**Kick-off: palletizing robot arm with gripper**

Food and household-goods packers still stack cartons by hand at the end of many lines. They want a floor-mounted robot arm with its gripper, ready to join a palletizing cell. We plan 300 a year.

**It must**
- carry 180 kg, gripper included, and reach 3.15 m from the axis of its turning base to the centre of its tool flange;
- lift a row of four touching cartons, each 312 x 400 x 308 mm and 8 kg, with only their tops free, keep them level and release them separately;
- lift empty 1,200 x 800 mm wooden pallets of 25 kg;
- build stacks 1.8 m high, with rows centred 2.4 m from the base's axis, and serve a pallet directly behind it from either side;
- move its main axes at 110°/s or more, and turn the tool at 250°/s or more;
- hold its arm and cartons when electric power fails, and let a fitter free each axis;
- stop mechanically if the base runs past its travel at full load, reach and speed.

**Limits**
- Arm and gripper together: 2,100 kg, for the installers' lifting gear.
- Three shifts indoors, 5 to 40 °C, with carton dust and drips from above; no wash-down.
- Average electrical power: 3.2 kW.
- Build cost: about €45,000 without the control cabinet.

**It must fit**
- the cell's foundation plate: eight M24 bolts on an 800 mm circle, at 37.5°, 50°, 130° and 142.5° from straight ahead, and the same on the other side;
- tools to ISO 9409-1-160-11-M12;
- our cabinet, which holds the drives and supplies 480 V three-phase and 24 V;
- 6 bar air. All lines arrive behind the base.

Processes and suppliers are open.

## Design

## What 180 kg at 3.15 m does to the arm

The payload moves up and down with the wrist. On a 1,350 mm upper arm it asks 180 × 9.81 × 1.35 = 2,380 Nm. The lower arm, 1,280 mm long, also lifts the wrist and upper arm. If I allow 90 and 140 kg for these, it needs 410 × 9.81 × 1.28 = 5,150 Nm when nearly level, before its own weight.

With the shoulder 300 mm ahead of the base's axis, the flange 260 mm ahead of the wrist and the arms opened to 160°, the reach is 300 + 2,590 + 260 = 3,150 mm.

For a 1.8 m stack, the wrist stands 2,192 mm above the floor. With the shoulder at 800 mm, a place 2.4 m out needs 2,307 mm from shoulder to wrist, so the arm has length to spare.

## Choices that set the layout

| Question | Chosen | Rejected, and why |
|---|---|---|
| Keeping cartons level | Four driven axes and levelling rods | Six driven axes: two more motors and reducers, for tilts that cartons never need |
| Driving the upper arm | Motor at the shoulder, with crank and rod | Motor at the elbow: the 67 kg reducer alone adds 67 × 9.81 × 1.28 = 840 Nm to the lower arm |
| Weight on the lower arm | Spring balancer | A larger drive: a second size to buy, and more holding current |
| Stop for the base | Hanging pin that swings | Fixed lugs: their width takes away part of the full turn |
| Holding cartons | Vacuum from above | Side clamps: they need gaps between cartons |

The cost aim decides the first row, and also gives the three main axes the same motor.

## One large motor, three times

The motor gives 33 Nm. Through 171:1 at 85% efficiency that is about 4,800 Nm. The reducer allows 12,250 Nm at peak, so the drive must limit the motor to 84 of its 90 Nm.

| Axis | Steady need | Rated / peak | Speed |
|---|---|---|---|
| 1, base | acceleration only | 4,700 / 12,250 Nm | 130°/s |
| 2, lower arm | 4,250 Nm, estimated with balancer | 4,790 / 12,250 Nm | 130°/s |
| 3, upper arm | 3,100 Nm, estimated | 4,790 / 12,250 Nm | 130°/s |
| 6, tool | acceleration only | 580 / 1,500 Nm | 300°/s |

The large motors then turn at 130/6 × 171 = 3,705 rpm. A 60 Nm brake holds 60 × 171 = 10,260 Nm at the arm.

Two nested springs give about 33 N/mm. At +85° they pull with 12.1 kN on a 321 mm lever, which takes 3,900 Nm off axis 2.

## Rods that work close to their dead points

Crank and upper-arm tail are both 500 mm long. When the arms stand 20° or 160° apart, peak torque puts 12,250 / (0.5 × sin 20°) = 72 kN into the drive rod. Across its eyes, about 2 × 17 × 60 mm, that is 35 MPa. Spherical roller bearings in both eyes accept small errors of alignment.

The levelling rods carry the wrist's tilting moment, an estimated 640 Nm. With axis 3 at −20° the upper rod has a lever of only 150 mm, so it carries 4.3 kN.

The balancer's lower pin is overhung. Its load stands 23 mm from the frame and bends it with 12.1 × 23 = 280 Nm. The pin is pressed in, and an M12 screw from behind draws its collar down.

## A base that turns round its cables

The waist reducer is hollow. Its motor stands beside the centre and drives a 120-tooth gear through a 25-tooth pinion. This leaves room for a cable tube of 90 mm bore, and makes 4.8 × 35.6 = 171:1.

A lug on the reducer meets the hanging pin at 181° each way. The payload alone carries ½ × 180 × 7.15² = 4.6 kJ; with wrist, arms and motor I estimate 9 kJ. The pin's 38.1 × 54 mm section bends at 38.1 × 54² / 4 × 345 = 9.6 kNm, so a 42° bend absorbs 7 kJ; brake and friction would have to take the rest. The pin is then replaced and the reducer inspected. In a runaway neither is certain, so before release the pin, with its lug, pocket and screw, must be made strong enough to take all 9 kJ and a quarter more, as the moving masses are only estimated. That is 11.3 kJ, and at the same 42° it asks for a pin that bends at 15.3 kNm. The load on the lug then grows from 240 to about 385 kN. The reducer's ring and the cover of the board bay let the pin grow only outwards, which also asks for a longer lug and screw and a deeper pocket, so pin, lug, pocket and screw have to be worked out together, and the lug with the reducer's maker.

## Ten zones for four cartons

Ten bars of three 50 mm cups lie across the row. An outer carton gets six cups: 6 × 1,963 mm² × 0.06 MPa = 707 N, against 78 N of weight. Each zone has its own ejector, which draws while its valve is unpowered, and a non-return valve.

Pallets are taken by four claws on two shafts. Air cylinders swing them down and then in under the deck boards.

## Materials and processes at 300 a year

| Pieces | Material | Process and what it asks |
|---|---|---|
| Base, frame, arms, crank, link, levelling and drive rods | Ductile iron | Sand casting: draft, 4 mm stock on milled faces, openings that carry the cores |
| Wrist housing, motor covers | Aluminium A356 | Sand casting; keeps the wrist light, as both arms must lift it |
| Pivot shafts, pivot pins, motor shafts | 42CrMo4 | Turned, bearing seats ground |
| Waist gears | 31CrMoV9 | Hobbed in tempered steel, then nitrided, so no quench warps the teeth |
| Motor housings, gripper beams, rails, zone bars | Aluminium 6063-T6 | Extruded and sawn: one constant section |
| Motor shields, adapter plate | Aluminium 6061-T6 | Milled from plate |
| Balancer can | Mild steel S235 | Sawn tube, honed |
| Gripper side plates | Aluminium 6061-T6 | Laser-cut |
| Tool bracket | Mild steel S235 | Laser-cut and bent |

The mass limit leaves room for iron. Welded arms would need many formed plates for the same hollow, tapered shapes.

Reducers, motor windings, brakes, resolvers, bearings, seals, valve island and air cylinders are bought.

## Cables and hoses

Four motor cables, a control cable, a bus cable and two air hoses enter behind the base. They lie in a loose half coil round axis 1 and rise through the tube. Three motor cables branch off in the frame; the wrist's lines run on inside both arms, tied on each side of every joint. A conduit carries bus and air from the wrist to the gripper.

## Assembly and service

1. Bolt the waist reducer to the base, fit the centre gear, and lower the frame on.
2. Join lower arm, crank, hub bearing and drive rod, and lower them between the frame's cheeks.
3. Push in the shoulder reducers from both sides, then fit flanges and motors.
4. Hang the upper arm; add link, rods, wrist and balancer.
5. Fit the wrist drive, lay the harness, close the covers and mount the gripper.

Gauge-pin holes hold each axis at a known angle for zeroing. Two M10 screws hold the balancer's springs while it is changed.

A fused 24 V battery pack of 2 Ah is to come with each robot, in case the power fails while someone is pinned; it isn't in the model yet. It is kept charged beside the cell, and plugs in behind the base in place of the control cable to feed the release buttons. A brake draws 1.1 A, so the pack can hold one axis free for 2 / 1.1 = 1.8 hours. With axis 2 or 3 free the arm can sink under its load, so a hoist or fork truck must hold it before the button is pressed.

## Check against the brief

Two changes are not yet in the model: it still has the 7 kJ pin, with its present lug, pocket and screw, and it lacks the battery pack for the release buttons.

| Target | Verdict |
|---|---|
| 180 kg | Steady torque within rating on estimated masses; to be tested |
| 3.15 m reach | Met: 3,150 mm |
| Four cartons, level, separate release | Met by layout; grip on real card to be tested |
| Empty pallets | To be tested; lowered hook tips are 872 mm apart, 36 mm clear on each side |
| 1.8 m stack at 2.4 m | Met: 2,307 of 2,590 mm used, with axis 3 at −9° of its −20°; at some tool angles the row must be turned by half a turn to keep the hoses clear |
| Pallet behind, from either side | Met: ±180° |
| 110 and 250°/s | Geared for 130 and 300°/s; to be tested at full load |
| Holding without power | Brakes met: 10,260 Nm against an estimated 4,250 Nm on axis 2 and 3,100 Nm on axis 3; cartons' holding time without air to be tested |
| Freeing each axis | Met while the cabinet supplies 24 V, with a release button for each of the four axes; not met when that is off, until the battery pack is added to the design |
| Stopping the base | Not met: the pin is sized for 7 kJ and needs 11.3 kJ, some 9 kJ and a quarter more; to be tested once it is strengthened |
| 2,100 kg | Budget 1,720 kg; piece weights add up to about 1,840 kg; to be weighed |
| Three shifts, 5 to 40 °C, dust and drips | To be tested; hatch, connector plate, board bay and motors are sealed, but the base drains underneath and cannot stand in water |
| 3.2 kW average | To be tested; the balancer helps |
| Foundation, flange, cabinet, air | Met: eight 25 mm holes for M24 on an 800 mm circle, at the angles asked; eleven M12 threads on a 160 mm circle; 480 V motors, 24 V brakes and boards, 6 bar air, all connected behind the base |
| €45,000 | Not costed; served by the common motor, equal shoulder reducers, rods instead of wrist drives, and sawn profiles |

These weak spots stay open:
- The stops of axes 2 and 3 cushion only a slow overrun. At full speed the arm relies on control limits and brakes. Stops that absorb a full-speed impact must be worked out before release, or the buyer asked whether those limits are enough; no answer is in yet.
- The conduit limits the tool to ±180°. With axis 3 below 0°, the zone hoses can brush the upper arm between 70° and 120° of axis 6, so programs must avoid that sector. Either the hoses get another path, or the buyer has to confirm that the cell can work round it, which hasn't happened so far.
- The hose post passes the upper arm and upper rod with about 5 mm to spare. Casting tolerances and the post's bending must be added up, and the gap widened if they use it up.
- Thick places in the frame and both arms may hold shrinkage voids; the foundry must prove its feeding on first castings.

design.py (build123d, millimetres) builds the pieces and their assembly, and ends with product, the parts list, where each made piece names the folder of its shop programs. Part 1 of 5:

FILE: design.py
"""Four-axis palletizing robot, 180 kg at 3.15 m, with a ten-zone vacuum gripper and pallet claws."""

import math
from collections import defaultdict, namedtuple
from contextlib import contextmanager
from functools import cache

from build123d import *


# ---- Skeleton. Each link is drawn with x forward, y to the robot's left and z up; pairs are (x, z).
WAIST_ANGLE, LOWER_ANGLE, UPPER_ANGLE, TOOL_ANGLE = 36, 13.5, 29, -80  # axes 1, 2, 3 and 6 as the robot stands
GRIPPER_CLOCK = 90  # with axis 6 at 0 the gripper lies across the arm, its conduit in front
SHOULDER = (300, 800)
LOWER_ARM, UPPER_ARM, CRANK = 1280, 1350, 500
EAR = (-415, 165)  # lower levelling rod's pins, from shoulder and elbow
HORN = (345, 285)  # upper levelling rod's pins, from elbow and wrist pivot
FLANGE = (260, -247)  # tool flange, from the wrist pivot
BALANCER_PIN = (35, 320)  # from the shoulder

# ---- Castings and fits
DRAFT, STOCK = 1.5, 4
LEAD_IN = 0.8
PRESS, FIRM, TIGHT, SNUG, SLIP, EASY, FREE = 0.05, 0.02, 0.012, 0.02, 0.04, 0.15, 0.25  # on the diameter, taken on the shaft: three over size, four under
GRIP, MOTOR_GRIP = 0.03, 0.012  # the bores for outer rings are this much under size: N7 for roller bearings, M6 for the motors' ball bearings
SEATING = 0.15  # the base's seat for the waist reducer is this much over size, as nothing is aligned to it
GAUGE = 12  # each axis is zeroed by a gauge pin of this size, pushed through a reamed hole in each of its two links
SQUEEZE = 0.8  # of its thickness is left to a flat gasket
O_RING_CORD, GROOVE_WIDTH, GROOVE_DEPTH = 2.5, 3.175, 1.9
PITCH = {3: 0.5, 4: 0.7, 5: 0.8, 6: 1, 8: 1.25, 10: 1.5, 12: 1.75, 16: 2, 20: 2.5, 24: 3, 36: 2, 13.16: 1.337}
FINE = 1.5  # pitch of sockets and fittings
CONE = 0.6  # slope of the 118 degree point of a jig's drills
G_QUARTER = 13.16  # ISO 228 G1/4; it takes R1/4 taper plugs too

# ---- Base
FOOT = [(216, 0, 200), (285, 215, 88), (225, 330, 62), (-570, 352, 40), (-570, -352, 40), (225, -330, 62), (285, -215, 88)]
FOOT_TOP, BASE_TOP, NECK_R = 88, 235, 215
FLOOR_BOLT_R, FLOOR_BOLT_ANGLES = 400, (37.5, 50, 130, 142.5, 217.5, 230, 310, 322.5)
BOX_FRONT, BOX_BACK, BOX_TOP, BASE_REAR = -405, -615, 228, -720  # cable housing
HATCH = (-512, 120, 600)  # its opening: middle, length, width
HATCH_FACE = BOX_TOP + 2  # a milled land round it, grooved for an O-ring
PORT = (115, 110, 300)  # opening behind the connector plate: height of its middle, height, width
BELLY, BELLY_SCREW_R = 18, 300  # seat of the bottom cover
WAIST_GAUGE = Vector(345, 0, 126)  # in the calibration pad; the frame's hole stands over it with axis 1 at 0
BASE_EARTH, TERMINAL = Vector(HATCH[0], -110, 24), 0.8  # the earth screw's bare spot face, and the thickness of a ring terminal
TOOTHED_WASHER = (6.4, 11, 0.7)  # DIN 6798 A

# ---- Waist gearing
RING_R, RING_BOTTOM, RING_TOP = 306, 285, 372
WAIST_PILOT, WAIST_CASE_PCD, WAIST_OUTPUT_PCD = 230, 290, 480
WAIST_BOLT_ANGLES = (-22, -11, 0, 11, 22, 170, 181, 192, 203, 214)
MODULE, PINION_TEETH, WHEEL_TEETH, WAIST_REDUCER = 3, 25, 120, 35.6
GEAR_BOTTOM, GEAR_WIDTH, GEAR_PCD = 346, 26, 146
WAIST_MOTOR_ANGLE = 126
GEAR_CENTRES = MODULE * (PINION_TEETH + WHEEL_TEETH) / 2
WAIST_MOTOR = (GEAR_CENTRES * math.cos(math.radians(WAIST_MOTOR_ANGLE)), GEAR_CENTRES * math.sin(math.radians(WAIST_MOTOR_ANGLE)))
TUBE_D, TUBE_BORE, TUBE_PCD, TUBE_SEAL = 100, 90, 128, (100, 120, 12)

# ---- Waist stop. A lug on the reducer's case swings the pin against a ledge in the frame's pocket, so that the frame turns 181 degrees each way.
# Lug, pocket and screw bear the 240 kN that it can pass on.
STOP_PIVOT, STOP_SWING = Vector(0, 311, 430), 30  # on the pin's inner face
STOP_LENGTH, STOP_WIDTH, STOP_THICK = 140, 54, 38.1
STOP_LEDGE, LEDGE_R = 50, 10  # how far along the pin a ledge reaches, and the radius of its end
STOP_SLOT, STOP_FACE, POCKET_OUT = (310, 350), 369, 371  # the pocket's cored slot, the screw's seat, and its outer face
STOP_SCREW = (25, 80, 20, 27)  # ISO 7379: shoulder, its length, thread, its length
WAIST_LUG, WAIST_LUG_END = [(x, RING_BOTTOM + 21, 20) for x in (10, -10)], -346  # half as high as the ring, which leaves the pin room to bend

# ---- Stops of axes 2 and 3. They bear three times the drives' peak torque.
LUG_D, LUG_LENGTH, LUG_SEAT, SLEEVE_D = 40, 30, 14, 60
CRANK_STOP_ANGLE, CRANK_STOP_REACH, CRANK_STOP_Y = -21, 245, -50  # axis 3 where the crank lands on its damper, and the damper's lever
CRANK_DAMPER = (63, 16)
NOSE_ANGLE, NOSE_SEAT = 121, (203, 600)  # axis 3 where the nose on the crank's hub lands on a second damper, and that damper's seat on the frame
NOSE = [(8, 100, 8), (8, -6, 8), (30, -12, 8), (100, 80, 8)]  # as it lands, from the middle of the damper's face
BUTTRESS, BUTTRESS_WIDTH = [(-4, 28, 4), (-58, 8, 4), (-106, -174, 4), (-4, -174, 4)], 60  # behind that seat, from its middle

# ---- Frame
DECK_BOTTOM, DECK_TOP, DECK_R = 380, 436, 305
WAIST_MOTOR_SEAT = 442
CHEEK_IN, CHEEK_OUT, CHEEK_R = 190, 312, 264
EAR_FACE, BALANCER_FACE = -344, 237  # faces that the overhung pins stand on
CLAMP_LUG_AT, CLAMP_LUG = Vector(280, -206, 1066), (200, 50, 104)  # head down, the casting stands on this lug and the balancer's ear; the lug is then milled to a stub
ARM_GAUGE, ARM_GAUGE_ANGLE, CRANK_GAUGE = (277, 62), 45, (-345, -50)  # from the shoulder; axis 2 is pinned at that angle, axis 3 at 0
BOARD_BAY = (228, 482, 282, 108)  # opening in the left cheek: x, z, length, height
BAY_FACE, BAY_RIM = CHEEK_OUT + 1, 17  # a milled land round it
BOARD_SEAT, BOARD_AT, BOARD_HOLES = 214, (290, 482), (130, 70)
ENTRY_AT, ENTRY_WINDOW, ENTRY_HOLES, ENTRY_THICK = (140, 498), (130, 88), (152, 44), 12  # where the cables enter the bay

# ---- Shoulder reducers, made to the robot's flanges
SHOULDER_RATIO = 171
OUTPUT_FACE, OUTPUT_D, OUTPUT_PCD, OUTPUT_PILOT = 160, 296, 220, 100
CASE_SEAT, CASE_FACE, CASE_D, CASE_PILOT, CASE_PCD = 285, 315, 400, 340, 372
MOTOR_FLANGE_D, MOTOR_FACE = 440, 333

# ---- Lower arm. Rows: z, rear, front corner, front ridge, half width, corner radius
LOWER_ROWS = [(0, -60, 180, 190, 148, 30), (160, -45, 222, 238, 146, 48), (330, -28, 218, 234, 138, 55), (500, -23, 201, 218, 133, 55), (670, -22, 182, 200, 132, 55),
              (830, -24, 160, 179, 133, 50), (980, -35, 134, 147, 138, 40), (1140, -60, 98, 103, 145, 28), (1280, -66, 64, 68, 146, 24)]
LOWER_WALL, HUB_R, LEG_IN, ELBOW_R, NOTCH = 14, 204, 110, 75, 1140
LOWER_FACET = ((176, 860), (100, NOTCH))
LEG_POCKET, LEG_POCKET_DEPTH, LEG_POCKET_ANGLES = [(78, 0, 13), (166, -24, 12), (166, 24, 12)], 10, range(150, 391, 30)  # between radial ribs inside the left leg
HUB_BEARING = (280, 350, 33)  # 61856
DAMPER_SEAT, DAMPER_Y, DAMPER_HEIGHTS = -48, 56, (470, 810)  # the tails of crank and upper arm meet these when the arms stand at 18 or 161 degrees
CRANK_WAY = 280  # the rear wall is open up to this height, so that the crank reaches its damper and can squeeze it
ARM_LUGS = [(Vector(80, side * 157, 220), Vector(0, side, 0)) for side in (1, -1)]  # both meet the frame 2 degrees past each end of axis 2

# ---- Upper arm. Rows: x, underside, top, half width
UPPER_ROWS = [(-500, -52, 54, 68), (-380, 2, 155, 77), (-250, 44, 250, 85), (-110, 58, 306, 87), (60, 64, 310, 87), (300, 78, 290, 87), (550, 72, 253, 85),
              (850, 35, 194, 81), (1120, -6, 130, 77), (1350, -52, 55, 73)]
UPPER_WALL = 11
WINDOWS, WINDOW_HEIGHT = [((30, 230), (165, 208)), ((455, 190), (620, 158))], 62
TAIL_WINDOW_AT, TAIL_WINDOW_D = Vector(-240, 0, 190), 70  # a round core hole in the top of the tail
FORK_WINDOW = (-365, 0, 70, 68)  # and a square one over its fork: x, y, length, width
LOAD_HOLES = [(350, 200), (350, 160), (1145, 73), (1145, 33)]  # for the user's equipment

# ---- Cable anchors
LOWER_BARS, UPPER_BARS = [((60, 20, 260), 0), ((5, 0, 1050), 180)], [((230, 0, 135), 60), ((1170, 0, 80), 270)]  # cast across the arms, with the way of each one's tongue
BASE_MOUNT, WAIST_BRACKET = Vector(-465, 0, 14), Vector(-78, 0, DECK_TOP)
DECK_MOUNTS = [Vector(190, 20, DECK_TOP), Vector(-20, -235, DECK_TOP), Vector(-5, 230, DECK_TOP)]
WRIST_MOUNT = Vector(225, 104, -8)

# ---- Pivots. Bearings are (bore, outside, width)
Fork = namedtuple("Fork", "thread collar slot floor face inside bearing_at outside bearing seal nut")  # from slot on: distances from the middle plane
ELBOW = Fork(thread=36, collar=74, slot=41, floor=68, face=95, inside=102, bearing_at=112, outside=150, bearing=(55, 100, 22.75), seal=(55, 80, 8), nut=(55, 75, 11, 2))
WRIST = Fork(thread=24, collar=56, slot=35, floor=61, face=78, inside=84, bearing_at=94, outside=132, bearing=(40, 80, 19.75), seal=(40, 62, 7), nut=(40, 58, 9, 1.5))
ROD_BEARING, ROD_EYE_R, ROD_EYE_HALF, ROD_EYE_BORE, ROD_EYE_CORE = (50, 90, 23), 63, 30, 80, 72
CLEVIS_IN, CLEVIS_SLOT, CLEVIS_OUT, SEAT_DEPTH, PIN_HEAD = 36, 38.5, 77, 14, 80
LINK_BEARING, LINK_NUT, PIN_SEAT, PIN_DEPTH = (30, 55, 34), (30, 45, 7, 1.5), 36, 36
PIN_BOSS = 58  # from a link pin's face to the head of the M12 screw that draws its collar down from behind, with 45 kN: it stays shut up to 430 Nm of bending
EYE_R, EYE_GAP, EYE_WIDTH, EYE_SHOULDER, EYE_BORE, EYE_CORE = 46, 3, 50, 3, 49, 42
LEVEL_ROD_D, NECK_D = 40, 46
EYE_MID = EYE_GAP + EYE_WIDTH / 2
HORN_FACE = -137  # the hose post stands between the upper arm and the upper rod, 5 clear of each
LINK_TOP_FACE = HORN_FACE - 2 * EYE_MID
LINK_HUB_IN, LINK_HUB_OUT, LINK_BEARINGS = -176, -290, (-216, -246)  # the last: shoulders of its two outer rings
LINK_HUB_BEARING, LINK_HUB_NUT, LINK_HUB_SEAL, COVER_SEAL = (45, 80, 26), (45, 65, 10, 1.5), (52, 80, 10), (52, 68, 8)

# ---- Wrist
WRIST_RATIO = 81
WRIST_BOTTOM, WRIST_MOTOR_SEAT, BARREL_R, HORN_IN, HORN_OUT, HORN_FRONT = -175, -105, 114, -94, -130, 392
WRIST_PILOT, WRIST_CASE_PCD, WRIST_OUTPUT_PCD, DISC_HEIGHT = 160, 182, 76, 35
TOOL_D, TOOL_PCD, TOOL_PILOT = 200, 160, 100  # ISO 9409-1-160-11-M12
POST_SCREWS, BRACKET_SCREWS = [(268, 236), (328, 236)], (110, 200)
HORN_PANEL, HORN_PANEL_FACE = [(181, -110, 10), (321, -134, 10), (321, 161, 10), (274, 161, 10), (181, 23, 10)], HORN_OUT - 5  # raised on the horn's outer face
HOSE_GROOVE = [(287, 114, 4), (309, 114, 4), (309, 354, 4), (287, 332, 4)]  # in the inner face of the horn

# ---- Servo motors, along z from the mounting face to the cover
Motor = namedtuple("Motor", "side flat flute pcd bolt pilot flange housing shield length bore stack rotor front rear seal shaft key brake tie screw scallop sockets")
LARGE = Motor(side=185, flat=50, flute=20, pcd=215, bolt=12, pilot=100, flange=24, housing=194, shield=212, length=257, bore=165, stack=(38, 128), rotor=(40, 105),
              front=(35, 62, 14), rear=(25, 47, 12), seal=(35, 52, 7), shaft=(28, 52), key=(8, 7, 32), brake=(30, 140, 44), tie=(80, 49), screw=6, scallop=(72, 84, 33), sockets=(-14, 18))
SMALL = Motor(side=130, flat=31, flute=14, pcd=150, bolt=8, pilot=80, flange=24, housing=142, shield=160, length=205, bore=112, stack=(38, 84), rotor=(30, 70),
              front=(25, 47, 12), rear=(17, 35, 10), seal=(25, 40, 7), shaft=(19, 42), key=(6, 6, 22), brake=(20, 82, 36), tie=(57, 30), screw=4, scallop=(49, 58, 26), sockets=(-12, 16))
RESOLVER, RESOLVER_SEAT = (12, 52, 20), 3  # size 21; its case is centred in a recess that is finished in line with the rear bearing's seat
COVER_BEVEL = 25  # on the rear edge of the wrist motor's cover, which the upper arm passes at the end of axis 3


# ---- Outlines and features
X, Y, Z = Vector(1, 0, 0), Vector(0, 1, 0), Vector(0, 0, 1)
Hole = namedtuple("Hole", "at along d depth thread fine sink point", defaults=[0, 0, 0, 0.364])  # drilled from at; thread: its length, if it is tapped; fine: a fine pitch; sink: a countersink
Bore = namedtuple("Bore", "at along d depth core", defaults=[0])  # flat-bottomed, from at; core: the opening that is there before
Pad = namedtuple("Pad", "at along d core", defaults=[0])  # a round face through at, cut from outside
Spigot = namedtuple("Spigot", "at along d depth clear")  # a round boss, cut free to the diameter clear
Groove = namedtuple("Groove", "at along d width depth")  # in a face; d is its middle
Sink = namedtuple("Sink", "at along d height")  # a counterbore whose floor is at


def at_y(point, y, origin=(0, 0)):
    return Vector(origin[0] + point[0], y, origin[1] + point[1])


def polar(radius, angle, z=0):
    return Vector(radius * math.cos(math.radians(angle)), radius * math.sin(math.radians(angle)), z)


def facing(at, way):
    """The place at a point whose z points along way; its x is the link's x wherever that can be."""
    way = Vector(way)
    return Plane(origin=at, x_dir=Y if abs(way.X) > 0.9 else X - way * way.X, z_dir=way).location


def circle_of(at, way, pcd, count, first=0):
    return [(facing(at, way) * Pos(polar(pcd / 2, first + 360 * k / count))).position for k in range(count)]


def corners(length, width):
    return [(i * length / 2, j * width / 2) for i, j in ((1, 1), (-1, 1), (-1, -1), (1, -1))]


def oblong(x, y, length, width, radius):
    return [(x + u, y + v, radius) for u, v in corners(length - 2 * radius, width - 2 * radius)]


def grown(circles, by):
    return [(x, y, r + by) for x, y, r in circles]


def tangents(circles):
    """The straight from each circle (x, y, radius) to the next, anticlockwise; a negative radius is a hollow."""
    lines = []
    for (x0, y0, r0), (x1, y1, r1) in zip(circles, circles[1:] + circles[:1]):
        turn = math.atan2(y1 - y0, x1 - x0) - math.acos((r0 - r1) / math.hypot(x1 - x0, y1 - y0))
        out = Vector(math.cos(turn), math.sin(turn))
        lines.append((Vector(x0, y0) + out * r0, Vector(x1, y1) + out * r1))
    return lines


def outline(circles):
    lines, edges = tangents(circles), []
    for (a, b), (c, _) in zip(lines, lines[1:] + lines[:1]):
        edges += [Edge.make_line(a, b), Edge.make_tangent_arc(b, b - a, c)]
    return Wire(edges)


def slab(circles, plane, start, end, edge=0, draft=DRAFT):
    """An outline drawn from start to end along the plane's normal, with draft, and a radius on its far edge."""
    far = plane.offset(end)
    with BuildPart() as part:
        extrude(plane.offset(start) * Face(outline(circles)), amount=end - start, taper=draft)
        if edge:
            fillet([e for e in part.edges() if abs(far.to_local_coords(e.center()).Z) < 0.01], edge)
    return part.part


def side_slab(circles, y0, y1, edge=0, draft=DRAFT):
    return slab(circles, Plane.XZ, -y0, -y1, edge, draft)


def twin_slab(circles, half, edge=0, draft=DRAFT):
    """A side outline drawn both ways from the parting at y = 0."""
    return side_slab(circles, 0, half, edge, draft) + side_slab(circles, 0, -half, edge, draft)


def cushion(circles, plane, start, end, edge):
    """A cored room: an outline drawn straight, all its edges rounded."""
    room = slab(circles, plane, start, end, draft=0)
    return room.fillet(edge, room.edges().filter_by(plane))


def turned(profile, rounds=()):
    """A profile of (radius, z) turned about z; rounds: (index of a corner, its radius)."""
    with BuildPart() as part:
        with BuildSketch(Plane.XZ) as section:
            Polygon(*profile, align=None)
            for index, radius in rounds:
                fillet(section.vertices().sort_by_distance(profile[index])[0], radius)
        revolve(axis=Axis.Z)
    return part.part


def ring(bore, outside, z0, z1):
    return turned([(bore / 2, z0), (outside / 2, z0), (outside / 2, z1), (bore / 2, z1)])


def boss(at, way, d, height, edge=3, draft=DRAFT):
    """A cast boss that is d across at its top."""
    root = d / 2 + height * math.tan(math.radians(draft))
    return facing(at, way) * turned([(0, 0), (root, 0), (d / 2, height), (0, height)], [(2, edge)] if edge else [])


def barrel(point, radius, half, edge=4):
    """A boss along y on both sides of the parting; radius is that at the parting."""
    end = radius - half * math.tan(math.radians(DRAFT))
    return facing(at_y(point, 0), Y) * turned([(0, -half), (end, -half), (radius, 0), (end, half), (0, half)], [(1, edge), (3, edge)])


def rod_y(point, d, y0, y1):
    return facing(at_y(point, 0), Y) * ring(0, d, y0, y1)


def pitch_of(hole):
    return hole.fine or PITCH[hole.d]


def drill_of(hole):
    return round(hole.d - pitch_of(hole), 1) if hole.thread else hole.d


def cutter(cut):
    """What a machined feature takes away."""
    r = cut.d / 2
    if isinstance(cut, Pad):
        profile = [(0, 0), (r, 0), (r, -STOCK - 2), (0, -STOCK - 2)]
    elif isinstance(cut, Groove):
        profile = [(r + u, v) for u, v in corners(cut.width, 2 * cut.depth)]
    elif isinstance(cut, Sink):
        profile = [(0, 0), (r, 0), (r, -cut.height - 0.2), (0, -cut.height - 0.2)]
    elif isinstance(cut, Bore):
        profile = [(0, -0.2), (r + LEAD_IN + 0.2, -0.2), (r, LEAD_IN), (r, cut.depth), (0, cut.depth)]
    elif isinstance(cut, Spigot):
        profile = [(r - LEAD_IN - 0.2, -0.2), (cut.clear / 2, -0.2), (cut.clear / 2, cut.depth), (r, cut.depth), (r, LEAD_IN)]
    else:
        core = drill_of(cut) / 2
        wall = [(r, cut.thread), (core, cut.thread), (core, cut.depth)] if 0 < cut.thread < cut.depth else [(r, cut.depth)]
        mouth = [(cut.sink / 2, 0), (r, cut.sink / 2 - r)] if cut.sink else [(r, 0)]
        profile = [(0, 0), *mouth, *wall, (0, cut.depth + core * cut.point)]
    return facing(cut.at, cut.along) * turned(profile)


def machined(blank, cuts):
    with BuildPart() as part:
        add(blank)
        for kind in (Pad, Spigot, Bore, Groove, Sink, Hole):
            if cutters := [cutter(cut) for cut in cuts if isinstance(cut, kind)]:
                add(cutters, mode=Mode.SUBTRACT)
    return part.part


def pin_seat(at, along, pad):
    """Face and blind bore for an overhung link pin."""
    return [Pad(at, along, pad), Bore(at, along, PIN_SEAT, PIN_DEPTH + 1)]


def pin_screw_hole(at, along):
    """For the ISO 10642 screw behind that pin."""
    return Hole(at + along * PIN_BOSS, -along, 13.5, PIN_BOSS - PIN_DEPTH, sink=26.88)


def pilot(at, along, d, depth, mouth):
    """A seat with a 90 degree cone at its mouth, roughed with a drill and ground."""
    return Hole(at, along, d, depth, sink=mouth, point=CONE)


def lug_seat(at, along, depth):
    """A stop lug stands in a counterbore, so that its thread takes no shear."""
    floor = at + along * LUG_SEAT
    return [Sink(floor, along, LUG_D, LUG_SEAT), Hole(floor, along, 24, depth, 33)]


def oil_hole(at, along, depth):
    return Hole(at, along, G_QUARTER, depth, 13)


def seal_groove(at, along, d):
    """For an O-ring, which it squeezes by 24 per cent."""
    return Groove(at, along, d, GROOVE_WIDTH, GROOVE_DEPTH)


def cord_groove(circles, z):
    """The same groove along an outline, in a face that looks up."""
    outer, inner = (slab(grown(circles, side * GROOVE_WIDTH / 2), Plane.XY, z - GROOVE_DEPTH, z + 1, draft=0) for side in (1, -1))
    return outer - inner


def motor_bolts(motor, at, along, thread):
    return [Hole(p, along, motor.bolt, thread + 8, thread + 2) for p in circle_of(at, along, motor.pcd, 4, 45)]


def fork_outer(fork, point, pad):
    """Faces, bearing seats and seal seats in the two outer lugs of a pivot."""
    cuts, core = [], fork.seal[1] - 2 * STOCK
    for side in (1, -1):
        mouth, inward = at_y(point, side * fork.outside), Y * -side
        cuts += [Pad(mouth, inward, pad, core), Bore(mouth, inward, fork.bearing[1] - GRIP, fork.outside - fork.bearing_at, core),
                 Bore(at_y(point, side * fork.bearing_at), inward, fork.seal[1], fork.bearing_at - fork.inside + 1, core)]
    return cuts


def fork_inner(fork, point):
    """Cones, pilot seats and threads in the two inner lugs of a pivot."""
    cuts, length = [], fork.floor - fork.slot
    for side in (1, -1):
        mouth, inward = at_y(point, side * fork.face), Y * -side
        cuts += [pilot(mouth, inward, fork.bearing[0], fork.face - fork.floor, fork.collar), Hole(at_y(point, side * fork.floor), inward, fork.thread, length, length)]
    return cuts


def tooling(points, along, depth, d=8):
    """Holes by which a casting is screwed to its fixture"""
    return [Hole(Vector(p), along, d, depth) for p in points]


def cable_bar(at, angle):
    """A bar across a hollow arm, with a tongue for a cable tie."""
    return rod_y((at[0], at[2]), 18, -130, 130) + Pos(at) * Rot(0, angle, 0) * ring(0, 14, 0, 45)


def faired(rows, count):
    """Evenly spaced rows on smooth curves through the given ones."""
    stations = [row[0] for row in rows]
    curves = [Edge.make_spline([Vector(row[0], row[k]) for row in rows], parameters=stations).geom_adaptor() for k in range(1, len(rows[0]))]
    return [(s, *[curve.Value(s).Y() for curve in curves]) for s in (stations[0] + (stations[-1] - stations[0]) * k / count for k in range(count + 1))]


def clevis_room(circles):
    """The cored slot and pin hole of a fork; nothing bears on its cast faces."""
    return cushion(circles, Plane.XZ, -CLEVIS_SLOT, CLEVIS_SLOT, 6) + rod_y(TAIL, PIN_HEAD - 2 * STOCK, -CLEVIS_OUT - 30, CLEVIS_OUT + 30)


# ---- Base
FLOOR_BOLTS = [polar(FLOOR_BOLT_R, angle, FOOT_TOP - 2) for angle in FLOOR_BOLT_ANGLES]
HATCH_OPENING, HATCH_OUTLINE = oblong(HATCH[0], 0, *HATCH[1:], 30), oblong(HATCH[0], 0, HATCH[1] + 50, HATCH[2] + 50, 45)
HATCH_SEAL = grown(HATCH_OPENING, 6)
HATCH_SCREWS = [Vector(HATCH[0] + i * x, i * y, HATCH_FACE) for i in (1, -1) for x, y in [*[(HATCH[1] / 2 + 14, 116 * (k - 2.5)) for k in range(6)], (0, HATCH[2] / 2 + 14)]]
PORT_SCREWS = [Vector(BOX_BACK, y, PORT[0] + i * (PORT[1] / 2 + 12)) for i in (1, -1) for y in (-150, 0, 150)]
BELLY_SCREWS = [polar(BELLY_SCREW_R, angle, BELLY) for angle in (20, 90, 150, 210, 270, 340)]
WAIST_CASE_BOLTS = circle_of((0, 0, BASE_TOP), Z, WAIST_CASE_PCD, 16)
NECK_DECK = 30
BASE_TOOLING = tooling([(x, y, FOOT_TOP) for x, y in corners(200, 680)], -Z, 22)
BASE_GAUGE, EARTH_FACE = Hole(WAIST_GAUGE, -Z, GAUGE, 20), Pad(BASE_EARTH, -Z, 32)
BASE_CUTS = [Pad(WAIST_GAUGE, -Z, 40), Pad(Z * BASE_TOP, -Z, 2 * NECK_R + 6, WAIST_PILOT - 2 * STOCK), Bore(Z * BASE_TOP, -Z, WAIST_PILOT + SEATING, 12, WAIST_PILOT - 2 * STOCK),
             *[Hole(p, -Z, 18, NECK_DECK + STOCK + 1) for p in WAIST_CASE_BOLTS], Pad(Z * (BASE_TOP - NECK_DECK), Z, 328, WAIST_PILOT - 2 * STOCK),
             *[Pad(p, -Z, 64) for p in FLOOR_BOLTS], *[Hole(p, -Z, 25, FOOT_TOP + STOCK) for p in FLOOR_BOLTS],
             *[Pad(polar(FLOOR_BOLT_R - 5, angle), Z, 164) for angle in (43.75, 136.25, 223.75, 316.25)],
             *[Pad(p, Z, 64) for p in BELLY_SCREWS], *[Hole(p, Z, 6, 18, 13) for p in BELLY_SCREWS],
             *[Hole(p, -Z, 6, 14, 11) for p in HATCH_SCREWS], Hole(BASE_MOUNT, -Z, 6, 20, 20), Hole(BASE_EARTH, -Z, 6, 16, 13), *[Hole(p, X, 6, 24, 24) for p in PORT_SCREWS]]


def bolt_bosses(z0, z1, radius):
    return [slab([(a.X, a.Y, radius), (b.X, b.Y, radius)], Plane.XY, z0, z1, draft=0) for a, b in zip(FLOOR_BOLTS[::2], FLOOR_BOLTS[1::2])]


@cache
def base_outer():
    with BuildPart() as base:
        add(slab(FOOT, Plane.XY, 3, FOOT_TOP, 10, 3))
        add(turned([(0, 60), (338, 60), (322, 118), (292, 138), (224, 176), (NECK_R, BASE_TOP + STOCK), (0, BASE_TOP + STOCK)], [(2, 20), (4, 30)]))
        add(slab(oblong((BASE_REAR - 345) / 2, 0, -305 - BASE_REAR, 772, 36), Plane.XY, 3, BOX_TOP, 12, 5))
        add(slab(grown(HATCH_OUTLINE, 2), Plane.XY, BOX_TOP - 4, HATCH_FACE + STOCK))
        add(slab(oblong(-290, 0, 330, 270, 30), Plane.XY, 60, 158, 24, 6))  # cable tunnel
        add(slab(oblong(WAIST_GAUGE.X, 0, 90, 92, 10), Plane.XY, 60, WAIST_GAUGE.Z + 2, 5, 3))  # calibration pad
        add(slab(oblong(WAIST_GAUGE.X + 45, 0, 12, 5, 2), Plane.XY, 140, FOOT_TOP + 6, draft=0), mode=Mode.SUBTRACT)  # its zero mark
        add([boss((318, side * 76, 80), Z, 26, 52, 6, 3) for side in (1, -1)])
        add(bolt_bosses(4, -STOCK, 32))  # soles
    return base.part


@cache
def base_porches():
    """The recess behind the cable housing, between its side wings."""
    with BuildPart() as porches:
        add(side_slab([(-640, -30, 2), (BASE_REAR - 2, 240, 2), (-790, 240, 2), (-790, -30, 2)], -420, 420, draft=0))
        add(cushion(oblong(BOX_BACK - 80, 0, 160, 680, 16), Plane.XY, -30, BOX_TOP - 18, 6))
    return porches.part


@cache
def base_room():
    with BuildPart() as room:
        under = [(x, y, r - 22) for x, y, r in FOOT[:3]] + [(-380, 340, 28)]
        add(slab(under + [(x, -y, r) for x, y, r in under[:0:-1]], Plane.XY, -30, FOOT_TOP - 20, 10, 0) - bolt_bosses(-40, 80, 34))
        deck = BASE_TOP - NECK_DECK
        add(turned([(0, 20), (285, 20), (280, 116), (202, 162), (196, deck + 3), (164, deck + 3), (160, deck - STOCK), (WAIST_PILOT / 2 - STOCK, deck - STOCK),
                    (WAIST_PILOT / 2 - STOCK, BASE_TOP + 40), (0, BASE_TOP + 40)], [(2, 20), (3, 20), (4, 10)]))
        add(cushion(oblong(-340, 0, 380, 216, 24), Plane.XY, 14, 140, 16))
        add(cushion(oblong(HATCH[0], 0, 170, 684, 24), Plane.XY, 16, BOX_TOP - 16, 8))
        add(slab(HATCH_OPENING, Plane.XY, 150, BOX_TOP + 40, draft=0))
        add(slab(oblong(0, PORT[0], PORT[2], PORT[1], 16), Plane.YZ, BOX_BACK - 20, BOX_BACK + 50, draft=0))
        add([boss((p.X, p.Y, 130), -Z, 30, 130 - BELLY + STOCK) for p in BELLY_SCREWS], mode=Mode.SUBTRACT)
        add(boss(BASE_EARTH - Z * 10, Z, 28, 10 + STOCK, 0), mode=Mode.SUBTRACT)
        add(base_porches())
        add(facing(Z * 4, X) * ring(0, 16, 370, 430))  # drain notch
        for side in (1, -1):
            add(cushion(oblong(BOX_FRONT + 70, side * 246, 140, 196, 24), Plane.XY, FOOT_TOP + 1, BOX_TOP + 40, 10))
    return room.part


def make_base():
    stock = slab(grown(HATCH_OUTLINE, 3), Plane.XY, HATCH_FACE, HATCH_FACE + STOCK + 1, draft=0)
    return machined(base_outer() - base_room() - stock - cord_groove(HATCH_SEAL, HATCH_FACE), [*BASE_CUTS, *BASE_TOOLING, BASE_GAUGE, EARTH_FACE])


# ---- Frame
EAR_AT, BALANCER_AT = (SHOULDER[0] + EAR[0], SHOULDER[1] + EAR[1]), (SHOULDER[0] + BALANCER_PIN[0], SHOULDER[1] + BALANCER_PIN[1])
RIGHT_CHEEK = [(425, DECK_BOTTOM + 38, 35), (SHOULDER[0] + 12, SHOULDER[1], CHEEK_R), (EAR_AT[0] + 4, EAR_AT[1] + 4, 58), (-90, 660, -120), (62, DECK_BOTTOM + 38, 35)]
LEFT_CHEEK = [(392, DECK_BOTTOM + 38, 35), (*SHOULDER, CHEEK_R - 16), (62, DECK_BOTTOM + 38, 35)]
WAIST_BOLTS = [polar(WAIST_OUTPUT_PCD / 2, angle, DECK_TOP - 2) for angle in WAIST_BOLT_ANGLES]
WAIST_DOWELS = [polar(WAIST_OUTPUT_PCD / 2 - 25, angle, DECK_BOTTOM) for angle in (5.5, 186.5)]
BAY_SIZE = [size + 2 * BAY_RIM for size in BOARD_BAY[2:]]
BAY_OPENING, BAY_LAND = oblong(*BOARD_BAY, 16), grown(oblong(*BOARD_BAY[:2], *BAY_SIZE, 22), 1)
BAY_SCREWS = [at_y(p, BAY_FACE, BOARD_BAY) for span in ((80, BOARD_BAY[3] + 18), (240, BOARD_BAY[3] + 18), (BOARD_BAY[2] + 18, 60)) for p in corners(*span)]
BOARD_POSTS = [at_y(p, BOARD_SEAT, BOARD_AT) for p in corners(*BOARD_HOLES)]
ENTRY_SCREWS = [at_y(p, CHEEK_IN, ENTRY_AT) for p in corners(*ENTRY_HOLES)]
STOP_FLOOR = Vector(0, STOP_FACE - STOP_SCREW[1], STOP_PIVOT.Z)
STOP_CUTS = [Pad(STOP_FLOOR + Y * STOP_SCREW[1], -Y, 40), Sink(STOP_FLOOR, -Y, *STOP_SCREW[:2]), Hole(STOP_FLOOR, -Y, STOP_SCREW[2], 36, 31)]
FRAME_REST = Sink(Vector(425, MOTOR_FACE, 585), -Y, 32, POCKET_OUT - MOTOR_FACE)  # on the mill the frame lies on the stop's pocket and on this boss, which is then cut to a stub
FRAME_PIN_HOLES = [pin_screw_hole(at_y(EAR_AT, EAR_FACE), Y), pin_screw_hole(at_y(BALANCER_AT, BALANCER_FACE), -Y)]
FRAME_GAUGES = [Hole(Vector(WAIST_GAUGE.X, 0, DECK_BOTTOM + 2), Z, GAUGE, 27), Hole(at_y(ARM_GAUGE, -244, SHOULDER), Y, GAUGE, 43), Hole(at_y(CRANK_GAUGE, -236, SHOULDER), Y, GAUGE, 43)]
LIFTING_EYE = Hole(Vector(0, -DECK_R - 1, 406), Y, 20, 38, 30)
CORE_PLUG, WAIST_FILLER = Vector(325, -CHEEK_OUT, 518), oil_hole(Vector(-95, -110, DECK_TOP), -Z, DECK_TOP - DECK_BOTTOM + STOCK + 1)
FRAME_TOOLING = [*tooling([(345 + x, y, DECK_BOTTOM) for x, y in corners(70, 160)] + [(-212, -292, DECK_BOTTOM), (-190, -258, DECK_BOTTOM)], Z, 46),
                 *[hole for side in (1, -1) for hole in tooling(circle_of(at_y(SHOULDER, side * CHEEK_OUT), Y, 426, 8, 22.5), Y * -side, 66)]]
DECK_SCREWS = DECK_MOUNTS + [WAIST_BRACKET + Y * y for y in (-10, 10)]
FRAME_CUTS = [*[Hole(p, -Z, 6, 20, 14) for p in DECK_SCREWS],
              Pad(Z * DECK_BOTTOM, Z, 564, 96), Bore(Z * DECK_BOTTOM, Z, *TUBE_SEAL[1:], 96), Bore(Z * (DECK_BOTTOM + TUBE_SEAL[2]), Z, TUBE_D + 4, 46, 96),
              *[Hole(p, Z, 12, 16) for p in WAIST_DOWELS], *[Hole(p + Z * (DECK_BOTTOM - p.Z), Z, 22, 58) for p in WAIST_BOLTS], *[Pad(p, -Z, 36) for p in WAIST_BOLTS],
              *STOP_CUTS, WAIST_FILLER, LIFTING_EYE, *[Hole(p, Y, 6, 14, 10.5) for p in ENTRY_SCREWS],
              Pad(Vector(*WAIST_MOTOR, WAIST_MOTOR_SEAT), -Z, 256, 92), Bore(Vector(*WAIST_MOTOR, WAIST_MOTOR_SEAT), -Z, LARGE.pilot, 20, 92),
              *motor_bolts(LARGE, (*WAIST_MOTOR, WAIST_MOTOR_SEAT), -Z, 22),
              *pin_seat(at_y(EAR_AT, EAR_FACE), Y, 99), *pin_seat(at_y(BALANCER_AT, BALANCER_FACE), -Y, 84),
              *[Hole(p, -Y, 6, 19, 19) for p in BAY_SCREWS], *[Hole(p, -Y, 3, 12, 8) for p in BOARD_POSTS], Hole(CORE_PLUG, Y, 24, 20, 20)]
for side in (1, -1):
    FRAME_CUTS += [Bore(at_y(SHOULDER, side * CHEEK_OUT), Y * -side, CASE_D + 2, CHEEK_OUT - CASE_SEAT, CASE_PILOT - 2 * STOCK),
                   Bore(at_y(SHOULDER, side * CASE_SEAT), Y * -side, CASE_PILOT, 22, CASE_PILOT - 2 * STOCK),
                   *[Hole(p, Y * -side, 12, 31, 25) for p in circle_of(at_y(SHOULDER, side * CASE_SEAT), Y, CASE_PCD, 16, 11.25)]]


def ledges(extra=0):
    """Stops on both cheeks for the lugs of axis 2."""
    return [boss(at_y(tuple(polar(222, angle))[:2], side * 260, SHOULDER), Y * -side, 44 + extra, 96 + extra, 5) for angle in (-30, 127) for side in (1, -1)]


def both_sides(half):
    """An outline from its right half, which is given from the bottom up."""
    return half + [(-x, z, r) for x, z, r in half[::-1]]


def stop_pocket():
    """It holds the stop pin's screw on both sides, and keeps clear of the bay's cover."""
    foot, top = (100, DECK_BOTTOM + 14, 10), STOP_PIVOT.Z + 16
    return [side_slab(both_sides([foot, (92, 433, -28), (54, top, 10)]), STOP_FLOOR.Y + 2, POCKET_OUT, 3, 0),
            side_slab(both_sides([foot, (80, DECK_TOP - 12, 10)]), 260, CHEEK_OUT - 12, 3, 0), boss(STOP_FLOOR - Y * 33, Y, 36, 40, 0, 0)]


def stop_slot():
    """The pin hangs in it, and lies flat on a ledge at each end of its swing."""
    along, across = polar(1, STOP_SWING - 90), polar(1, STOP_SWING)
    end = along * STOP_LEDGE + across * (STOP_WIDTH / 2 + LEDGE_R)
    throat = along * 18 + across * (STOP_WIDTH / 2 + 6)
    half = [(end.X + 70, end.Y - 42, 6), (end.X, end.Y, -LEDGE_R), (throat.X, throat.Y, -6), (throat.X - 12, 50, 6)]
    return side_slab(both_sides([(x, STOP_PIVOT.Z + z, r) for x, z, r in half]), *STOP_SLOT, draft=0)


def crank_stop():
    """The thread for the damper of axis 3, square to the crank's underside as that lands on it."""
    start, end = (at_y(tuple(p), 0).rotate(Axis.Y, CRANK_STOP_ANGLE) for p in tangents(CRANK_LEVER)[1])
    outward = (start - end).normalized()
    down = outward.cross(Y)
    return Hole(at_y(SHOULDER, CRANK_STOP_Y) + outward * CRANK_STOP_REACH + down * (end.dot(down) + CRANK_DAMPER[1]), down, 10, 25, 19)


def nose_stop():
    """The same thread for the damper at the other end of axis 3."""
    return crank_stop()._replace(at=at_y(NOSE_SEAT, CRANK_STOP_Y), along=-X)


@cache
def frame_outer():
    with BuildPart() as frame:
        deck = [(0, 0, DECK_R), (60, -270, 36), (412, -262, 36), (380, 262, 36), (60, 268, 36)]
        add(slab(deck, Plane.XY, DECK_BOTTOM + 2, DECK_TOP, 8, 0))
        add(ring(0, 556, DECK_BOTTOM - STOCK, DECK_BOTTOM + 10))
        add(slab([(-140, -190, 66), (-212, -292, 32)], Plane.XY, DECK_BOTTOM + 4, DECK_TOP - 12, 6, 0))  # fixture lug
        add(slab(oblong(*WAIST_MOTOR, 190, 190, 20), Plane.XY, DECK_BOTTOM + 4, WAIST_MOTOR_SEAT + STOCK, 0, 0))
        add(stop_pocket())
        seat = crank_stop()
        add(boss(seat.at + seat.along * 180, -seat.along, CRANK_DAMPER[0] + 5, 180, 2))
        with Locations(nose_stop().at):
            add(cushion(BUTTRESS, Plane.XZ, -BUTTRESS_WIDTH / 2, BUTTRESS_WIDTH / 2, 3))
        for side, cheek in ((1, LEFT_CHEEK), (-1, RIGHT_CHEEK)):
            add(side_slab(cheek, side * (CHEEK_IN + 16), side * CHEEK_OUT, 28))
            add(side_slab(cheek, side * (CHEEK_IN + 16), side * CHEEK_IN, 10))
            with BuildSketch(Plane.YZ.offset(250)):  # haunch
                Polygon(*[(side * y, z) for y, z in ((130, 425), (215, 425), (215, 590), (192, 590))][::side], align=None)
            extrude(amount=182 - 16 * side)
        add(boss(at_y(EAR_AT, -270), -Y, 96, -270 - EAR_FACE + STOCK))
        add(side_slab([(*BALANCER_AT, 50), (270, 1020, 24), (392, 1006, 24)], CHEEK_IN + 3, BALANCER_FACE - 3, 6))
        add([boss(at_y(BALANCER_AT, 220), Y, 76, BALANCER_FACE - 220 + STOCK), boss(at_y(BALANCER_AT, 220), -Y, 56, 220 - BALANCER_FACE + PIN_BOSS)])
        add(side_slab(BAY_LAND, CHEEK_OUT - 10, BAY_FACE + STOCK))
        x, _, z = at_y(ARM_GAUGE, 0, SHOULDER)
        add([side_slab(oblong(x - 10, z, 50, 56, 6), -204, -244, 4), side_slab(oblong(x - 24, z, 32, 56, 6), -240, -306, 4)])  # stepped calibration pad
        add(side_slab([(SHOULDER[0] + CRANK_GAUGE[0], SHOULDER[1] + CRANK_GAUGE[1], 16), (-10, 800, 24)], -196, -236, 3))
        add(boss((486, -290, 618), -Y, 32, 34, 6))
        add(side_slab([(20, 432, 10), (275, 432, 10), (275, 484, 10)], -280, -CHEEK_OUT - 3, 8, 0))  # gusset
        add(ledges())
        length, thick, height = CLAMP_LUG
        add(side_slab(oblong(CLAMP_LUG_AT.X, CLAMP_LUG_AT.Z + height / 2 - 15, length, height + 30, 4), CLAMP_LUG_AT.Y, CLAMP_LUG_AT.Y - thick))
        add(boss(FRAME_REST.at - Y * 31, Y, 24, FRAME_REST.height + 31))
    return frame.part


@cache
def frame_room():
    with BuildPart() as room:
        add(ring(0, 96, DECK_BOTTOM - 40, DECK_TOP + 40))
        with Locations(WAIST_MOTOR):
            add(ring(0, LARGE.pilot - 2 * STOCK, DECK_BOTTOM - 40, WAIST_MOTOR_SEAT + 40))
        add(side_slab(BAY_OPENING, CHEEK_OUT - 30, CHEEK_OUT + 40, draft=0))
        for side in (1, -1):
            cored = [(0, 170), (232 - 6 * side, 170), (232 - 6 * side, 250), (172, 250), (172, CASE_SEAT - 21), (CASE_PILOT / 2 - STOCK, CASE_SEAT - 21), (CASE_PILOT / 2 - STOCK, CASE_SEAT + STOCK),
                     (CASE_D / 2 - STOCK, CASE_SEAT + STOCK), (CASE_D / 2 - STOCK, CHEEK_OUT + 40), (0, CHEEK_OUT + 40)]
            add(facing(at_y(SHOULDER, 0), Y * side) * turned(cored, [(2, 20)]))
            hollow = [(66, 426, 18), (392 - 16 * side, 426, 18), (452 - 17 * side, 562, 14), (*SHOULDER, -252), (80, 606, 16)]
            add(cushion(hollow, Plane.XZ, -side * (CHEEK_IN + 18), -side * (CHEEK_OUT - 16), 10))
            add(side_slab(oblong(*ENTRY_AT, *ENTRY_WINDOW, 24), side * 160, side * 230, draft=0))
        add(cushion([(EAR_AT[0] + 4, EAR_AT[1] + 4, 36), (30, 812, 16), (92, 996, 20)], Plane.XZ, 160, CHEEK_OUT - 26, 10))  # pocket behind the ear
        add(stop_slot())
        add(cushion(oblong(345, 0, 130, 230, 20), Plane.XY, DECK_BOTTOM + 26, DECK_TOP + 30, 10))
        add([boss(p - Y * 16, Y, 14, 16, 0) for p in BOARD_POSTS] + ledges(3), mode=Mode.SUBTRACT)
    return room.part


def make_frame():
    lug = Pos(CLAMP_LUG_AT) * Box(*[3 * size for size in CLAMP_LUG], align=(Align.CENTER, Align.CENTER, Align.MIN))
    stock = side_slab(grown(BAY_LAND, 1), BAY_FACE, BAY_FACE + STOCK + 1, draft=0)
    return machined(frame_outer() - frame_room() - lug - stock, [*FRAME_CUTS, *FRAME_TOOLING, *FRAME_GAUGES, *FRAME_PIN_HOLES, FRAME_REST, crank_stop(), nose_stop()])


# ---- Lower arm, upright on the shoulder axis
ELBOW_AT = (0, LOWER_ARM)


def output_seat(side):
    """Face, pilot bore and bolt ring for a shoulder reducer's output."""
    mouth, inward = Y * (side * OUTPUT_FACE), Y * -side
    return [Pad(mouth, inward, OUTPUT_D + 14, OUTPUT_PILOT - 2 * STOCK), Bore(mouth, inward, OUTPUT_PILOT, 10, OUTPUT_PILOT - 2 * STOCK),
            *[Hole(p, inward, 16, 35, 28) for p in circle_of(mouth, inward, OUTPUT_PCD, 12, 15)]]


LOWER_TOOLING = [hole for side in (1, -1) for hole in tooling([(20, side * 144, 290), (110, side * 144, 290), (30, side * 144, 1000)], Y * -side, 44)]
ARM_LUG_CUTS = [cut for at, out in ARM_LUGS for cut in lug_seat(at, -out, 48)]
LOWER_GAUGE = Hole(at_y(ARM_GAUGE, -150).rotate(Axis.Y, -ARM_GAUGE_ANGLE), Y, GAUGE, 20)
LOWER_CUTS = [*output_seat(1), Pad(Y * -OUTPUT_FACE, Y, 392, 326), Bore(Y * -OUTPUT_FACE, Y, HUB_BEARING[1], HUB_BEARING[2] + 0.5, 334), *fork_outer(ELBOW, ELBOW_AT, 150),
              *[Hole(Vector(DAMPER_SEAT, DAMPER_Y, z), X, 10, 24, 18) for z in DAMPER_HEIGHTS], *ARM_LUG_CUTS]


def lower_section(z, rear, front, ridge, half, radius, wall=0, widest=200):
    half = min(half, widest + wall)
    left = [(ridge - 30, 0, 30), (front - radius, half - radius, radius), (rear + 24, half - 24, 24), (rear + 26, 0, 30)]
    return Pos(0, 0, z) * outline(grown(left + [(x, -y, r) for x, y, r in left[2:0:-1]], -wall))


def lower_facet(wall=0):
    """What lies before the flat in which the front ridge ends, under the fork."""
    (x0, z0), (x1, z1) = LOWER_FACET
    with BuildPart() as facet:
        with BuildSketch(Plane((x0 - wall, 0, z0), x_dir=Y, z_dir=(x1 - x0, 0, z1 - z0))):
            Polygon((0, 0), (-200, 5), (-200, -60), (200, -60), (200, 5), align=None)
        extrude(amount=LOWER_ARM + 40 - z0)
    return facet.part


@cache
def lower_arm_outer():
    with BuildPart() as arm:
        add(Solid.make_loft([lower_section(*row) for row in LOWER_ROWS]) - lower_facet())
        add(barrel((0, 0), HUB_R, OUTPUT_FACE - 4, 8))
        add(boss(Y * 140, Y, OUTPUT_D + 6, OUTPUT_FACE - 140 + STOCK, 0))
        add(boss(Y * -140, -Y, 380, OUTPUT_FACE - 140 + STOCK, 0))
        add(barrel(ELBOW_AT, ELBOW_R, ELBOW.outside + STOCK))
        add([boss(at - out * 32, out, 62, 32, 0) for at, out in ARM_LUGS])
        add(boss(LOWER_GAUGE.at + Y * 20, -Y, 28, 20))
        for z in DAMPER_HEIGHTS:
            add(side_slab(oblong(DAMPER_SEAT + 17, z, 34, 60, 8), 0, DAMPER_Y + 32, 4, 0))
    return arm.part


@cache
def lower_arm_room():
    with BuildPart() as room:
        widest = (98, 100, 112, 118, 118, 118, 108, 92, 88)
        add(Solid.make_loft([lower_section(*row, LOWER_WALL, half) for row, half in zip(LOWER_ROWS, widest)]) - lower_facet(LOWER_WALL))
        add(cushion([(-230, -220, 30), (260, -220, 30), (260, 85, 30), (130, 190, -65), (0, CRANK_WAY - 30, 30), (-230, CRANK_WAY - 30, 30)], Plane.XZ, -LEG_IN, LEG_IN, 22))
        add(cushion(oblong(0, NOTCH + 130, 300, 260, 20), Plane.XZ, -ELBOW.inside, ELBOW.inside, 8))
        add(rod_y((0, 0), OUTPUT_PILOT - 2 * STOCK, 0, OUTPUT_FACE + 40))
        add(rod_y((0, 0), 334, -OUTPUT_FACE - 40, -60))
        add([side_slab(LEG_POCKET, LEG_IN - 22, LEG_IN + LEG_POCKET_DEPTH, 4).rotate(Axis.Y, -angle) for angle in LEG_POCKET_ANGLES])
        add([cable_bar(*bar) for bar in LOWER_BARS], mode=Mode.SUBTRACT)
        add(rod_y(ELBOW_AT, ELBOW.seal[1] - 2 * STOCK, -ELBOW.outside - 40, ELBOW.outside + 40))
    return room.part


def make_lower_arm():
    return machined(lower_arm_outer() - lower_arm_room(), [*LOWER_CUTS, *LOWER_TOOLING, LOWER_GAUGE])


# ---- Crank, on the shoulder axis
TAIL = (-CRANK, 0)
CLEVIS_SEATS = [pilot(at_y(TAIL, side * CLEVIS_OUT), Y * -side, PIN_HEAD, CLEVIS_OUT - CLEVIS_IN, PIN_HEAD + 2 * LEAD_IN) for side in (1, -1)]  # for the drive rod's pin and its bush
CRANK_PARTING, CRANK_LEVER = -58, [(*TAIL, 62), (-400, -50, 48), (-60, -45, 70), (-250, 190, -160)]
CRANK_TOOLING = [hole for y, along in ((-102, Y), (-20, -Y)) for hole in tooling([(x, y, -38) for x in (-190, -215, -240, -265)], along, 42)]
CRANK_CUTS = [*output_seat(-1), Spigot(Y * -OUTPUT_FACE, Y, HUB_BEARING[0] - SLIP, HUB_BEARING[2], 310)]
CRANK_GAUGE_HOLE = Hole(at_y(CRANK_GAUGE, -104), Y, GAUGE, 20)


def crank_nose():
    """Its outline, turned back from where it lands."""
    face = Vector(NOSE_SEAT) - Vector(SHOULDER) + X * CRANK_DAMPER[1]
    return [(*tuple((face + (x, z)).rotate(Axis.Z, NOSE_ANGLE))[:2], r) for x, z, r in NOSE]

@cache
def crank_outer():
    with BuildPart() as crank:
        add(boss(Y * CRANK_PARTING, -Y, 294, OUTPUT_FACE + CRANK_PARTING + STOCK, 0))
        add(boss(Y * CRANK_PARTING, Y, 298, 16, 6, 3))
        for web in (CRANK_LEVER, crank_nose()):
            add(side_slab(web, CRANK_PARTING, -CLEVIS_OUT + 3, 6))
            add(side_slab(web, CRANK_PARTING, -20, 6))
        add(side_slab([(*TAIL, 60), (-400, -50, 46), (-330, -62, 36)], CRANK_PARTING, CLEVIS_OUT - 3, 6))
        add(side_slab([(-360, -30, 26), (-100, -45, 48)], CRANK_PARTING, -102, 10, 5))  # rib
        for side in (1, -1):
            add(boss(at_y(TAIL, side * 60), Y * side, 104, CLEVIS_OUT - 60, 2))
        add(boss(CRANK_GAUGE_HOLE.at + Y * 32, -Y, 28, 32))
    return crank.part


@cache
def crank_room():
    with BuildPart() as room:
        add(clevis_room([(-590, -110, 10), (-470, -110, 10), (-380, -76, -48), (-270, 12, 10), (-270, 100, 10), (-590, 100, 10)]))
        add(rod_y((0, 0), OUTPUT_PILOT - 2 * STOCK, -OUTPUT_FACE - 40, 0))
        add(boss(Y * 20, -Y, 212, 138, 20, 3))
    return room.part


def make_crank():
    return machined(crank_outer() - crank_room(), [*CRANK_CUTS, *CLEVIS_SEATS, *CRANK_TOOLING, CRANK_GAUGE_HOLE])


# ---- Upper arm, level on the elbow axis
WRIST_AT = (UPPER_ARM, 0)
UPPER_CUTS = [*CLEVIS_SEATS, *fork_inner(ELBOW, (0, 0)), *fork_inner(WRIST, WRIST_AT)]
LOAD_THREADS = [Hole(at_y(p, side * 90), Y * -side, 12, 30, 30) for p in LOAD_HOLES for side in (1, -1)]


def upper_section(x, bottom, top, half, wall=0):
    r = 20
    left = [(0, bottom + r - 2, r), (half - r, bottom + r, r), (half - r, top - r, r), (0, top - r + 2, r)]
    return Plane.YZ.offset(x) * outline(grown(left + [(-y, z, r) for y, z, r in left[2:0:-1]], -wall))


@cache
def upper_arm_outer():
    with BuildPart() as arm:
        add(Solid.make_loft([upper_section(*row) for row in faired(UPPER_ROWS, 14)]))
        add(twin_slab([(0, 0, 72), (205, -62, -135), (262, 104, 24), (-165, 100, 40), (-180, -68, -115)], ELBOW.face - 3, 4))
        add(barrel((0, 0), 50, ELBOW.face, 2))
        add(barrel(TAIL, 64, CLEVIS_OUT))
        add(barrel(WRIST_AT, 61, WRIST.face, 3))
        add(side_slab([(672, 216, 6), (710, 209, 6)], -70, -87, 2))  # rib by the top edge
    return arm.part


@cache
def upper_arm_room():
    with BuildPart() as room:
        add(Solid.make_loft([upper_section(*row, UPPER_WALL) for row in faired(UPPER_ROWS, 14)]))
        with Locations((450, 0, 150)):
            Box(1640, 300, 600, mode=Mode.INTERSECT)
        add(clevis_room([(-600, -100, 10), (-350, -100, 10), (-350, 70, 10), (-440, 90, 10), (-600, 90, 10)]))
        add(cushion(oblong(10, -5, 270, 210, 20), Plane.XZ, -ELBOW.slot, ELBOW.slot, 8))
        add(cushion(oblong(UPPER_ARM - 5, 10, 220, 240, 20), Plane.XZ, -WRIST.slot, WRIST.slot, 16))
        add([cable_bar(*bar) for bar in UPPER_BARS], mode=Mode.SUBTRACT)
        with Locations(TAIL_WINDOW_AT):
            add(ring(0, TAIL_WINDOW_D, 0, 110))
        add(slab(oblong(*FORK_WINDOW, 16), Plane.XY, 60, 210, draft=0))
        for a, b in WINDOWS:
            add(side_slab([(*a, WINDOW_HEIGHT / 2), (*b, WINDOW_HEIGHT / 2)], -130, 130, draft=0))
    return room.part


def make_upper_arm():
    return machined(upper_arm_outer() - upper_arm_room(), UPPER_CUTS + LOAD_THREADS)


# ---- Triangular link, on the elbow axis; it is cranked from the lower rod's plane to the upper rod's
LINK_SIDE = [(0, 0, 80), (*HORN, 46), (110, 690, -410), (-130, -160, 410), (*EAR, 44)]
LINK_TOP_IN, LINK_TOP_OUT = LINK_TOP_FACE - 4, LINK_TOP_FACE - 53  # the web's faces beside the upper rod
LINK_PLAN = [(-500, -340), (-130, -340), (90, LINK_TOP_OUT), (430, LINK_TOP_OUT), (430, LINK_TOP_IN), (70, LINK_TOP_IN), (-150, -291), (-500, -291)]
LINK_TOOLING = tooling([(-305, -340, 168), (-165, -340, 112), (-165, -340, 200), (-235, -340, 165), (130, LINK_TOP_OUT, 195), (165, LINK_TOP_OUT, 210), (205, LINK_TOP_OUT, 222)], Y, 20)
LINK_DIMPLE = Hole(Vector(-73, -318, 63), Y, 10, 12, point=CONE)
LINK_PIN_HOLES = [pin_screw_hole(at_y(EAR, EAR_FACE), Y), pin_screw_hole(at_y(HORN, LINK_TOP_FACE), -Y)]
LINK_CUTS = [*pin_seat(at_y(EAR, EAR_FACE), Y, 102), *pin_seat(at_y(HORN, LINK_TOP_FACE), -Y, 108),
             Pad(Y * LINK_HUB_IN, -Y, 118, 68), Bore(Y * LINK_HUB_IN, -Y, LINK_HUB_BEARING[1] - GRIP, LINK_HUB_IN - LINK_BEARINGS[0], 68),
             Pad(Y * LINK_HUB_OUT, Y, 116, 68), Bore(Y * LINK_HUB_OUT, Y, LINK_HUB_BEARING[1] - GRIP, LINK_BEARINGS[1] - LINK_HUB_OUT, 68)]


def link_band(shift=0):
    with BuildPart() as band:
        with BuildSketch(Plane.XY.offset(-150)) as plan:
            Polygon(*[(x, y + shift) for x, y in LINK_PLAN], align=None)
            fillet([v for v in plan.vertices() if abs(v.X) < 200], 150)
        extrude(amount=550)
    return band.part


@cache
def link_outer():
    with BuildPart() as link:
        add(side_slab(LINK_SIDE, EAR_FACE - STOCK, -180, draft=1))
        add(link_band(), mode=Mode.INTERSECT)
        fillet([e for e in link.edges() if abs(e.tangent_at(0.5).Y) < 0.7 and not (e.geom_type == GeomType.LINE and abs(e.tangent_at(0.5).Z) > 0.999)], 9)
        pocket = side_slab([(-10, 120, 24), (215, 225, 16), (-130, 195, 32), (-310, 168, 20), (-125, 88, 24)], -170, -340, draft=2)
        add(pocket & link_band(16), mode=Mode.SUBTRACT)
        add(boss(Y * (LINK_HUB_OUT - STOCK), Y, 112, LINK_HUB_IN - LINK_HUB_OUT + 2 * STOCK, 2, 1))
        add(boss(at_y(EAR, EAR_FACE - STOCK), Y, 94, PIN_BOSS + STOCK, 6))
        add(boss(at_y(HORN, LINK_TOP_FACE - PIN_BOSS), Y, 98, PIN_BOSS + STOCK, 2))
        add(side_slab([(66, -8, 17), (312, 228, 17)], LINK_TOP_OUT + 8, LINK_TOP_OUT - 18, 12))  # rib along the front edge
    return link.part


@cache
def link_room():
    with BuildPart() as room:
        add(rod_y((0, 0), 68, -380, -150))
        add(boss(Y * -330, Y, 126, 330 + LINK_HUB_OUT + 2, 3, 20) - rod_y((0, 0), 110, LINK_HUB_OUT - STOCK + 0.2, 0))
        add(side_slab(oblong(-42, 181, 96, 36, 10), -380, -230, draft=0))
    return room.part


def make_link():
    return machined(link_outer() - link_room(), [*LINK_CUTS, *LINK_TOOLING, *LINK_PIN_HOLES, LINK_DIMPLE])


# ---- Rods, along x from the first eye
def level_rod_cuts(length, sides):
    cuts = []
    for x, side in zip((0, length), sides):
        mouth, inward = Vector(x, side * EYE_WIDTH / 2, 0), Y * -side
        cuts += [Pad(mouth, inward, 2 * EYE_R + 6, EYE_BORE), Bore(mouth, inward, LINK_BEARING[1] - GRIP, EYE_WIDTH - EYE_SHOULDER, EYE_BORE),
                 Hole(mouth + inward * EYE_WIDTH, -inward, EYE_BORE, EYE_WIDTH + STOCK + 1)]
    return cuts


def eye_tooling(length):
    return tooling([(x, -NECK_D / 2, 0) for x in (EYE_R + 12, length - EYE_R - 12)], Y, NECK_D + 2, 6.6)


LOWER_ROD, UPPER_ROD = (LOWER_ARM, (-1, -1)), (UPPER_ARM, (1, -1))  # length, and the side from which each eye is bored


def cast_eye(x, side):
    r, half = EYE_R - 1, EYE_WIDTH / 2
    return facing((x, 0, 0), Y * side) * turned([(0, -half), (r, -half), (EYE_R, 0), (r, half + STOCK), (0, half + STOCK)], [(1, 4), (3, 6)])


@cache
def level_rod_outer(length, sides):
    with BuildPart() as rod:
        neck = [(0, 0), (NECK_D / 2, 0), (NECK_D / 2, 72), (LEVEL_ROD_D / 2, 92)]
        add(facing((0, 0, 0), X) * turned(neck + [(r, length - x) for r, x in neck[::-1]]))
        add([cast_eye(x, side) for x, side in zip((0, length), sides)])
    return rod.part


def level_rod_room(length):
    return Part([rod_y((x, 0), EYE_CORE, -60, 60).solid() for x in (0, length)])


def make_lower_rod():
    return machined(level_rod_outer(*LOWER_ROD) - level_rod_room(LOWER_ARM), level_rod_cuts(*LOWER_ROD) + eye_tooling(LOWER_ARM))


def make_upper_rod():
    return machined(level_rod_outer(*UPPER_ROD) - level_rod_room(UPPER_ARM), level_rod_cuts(*UPPER_ROD) + eye_tooling(UPPER_ARM))


DRIVE_ROD_TOOLING = tooling([(x, -27, z) for x in (72, LOWER_ARM - 72) for z in (-14, 14)], Y, 56)
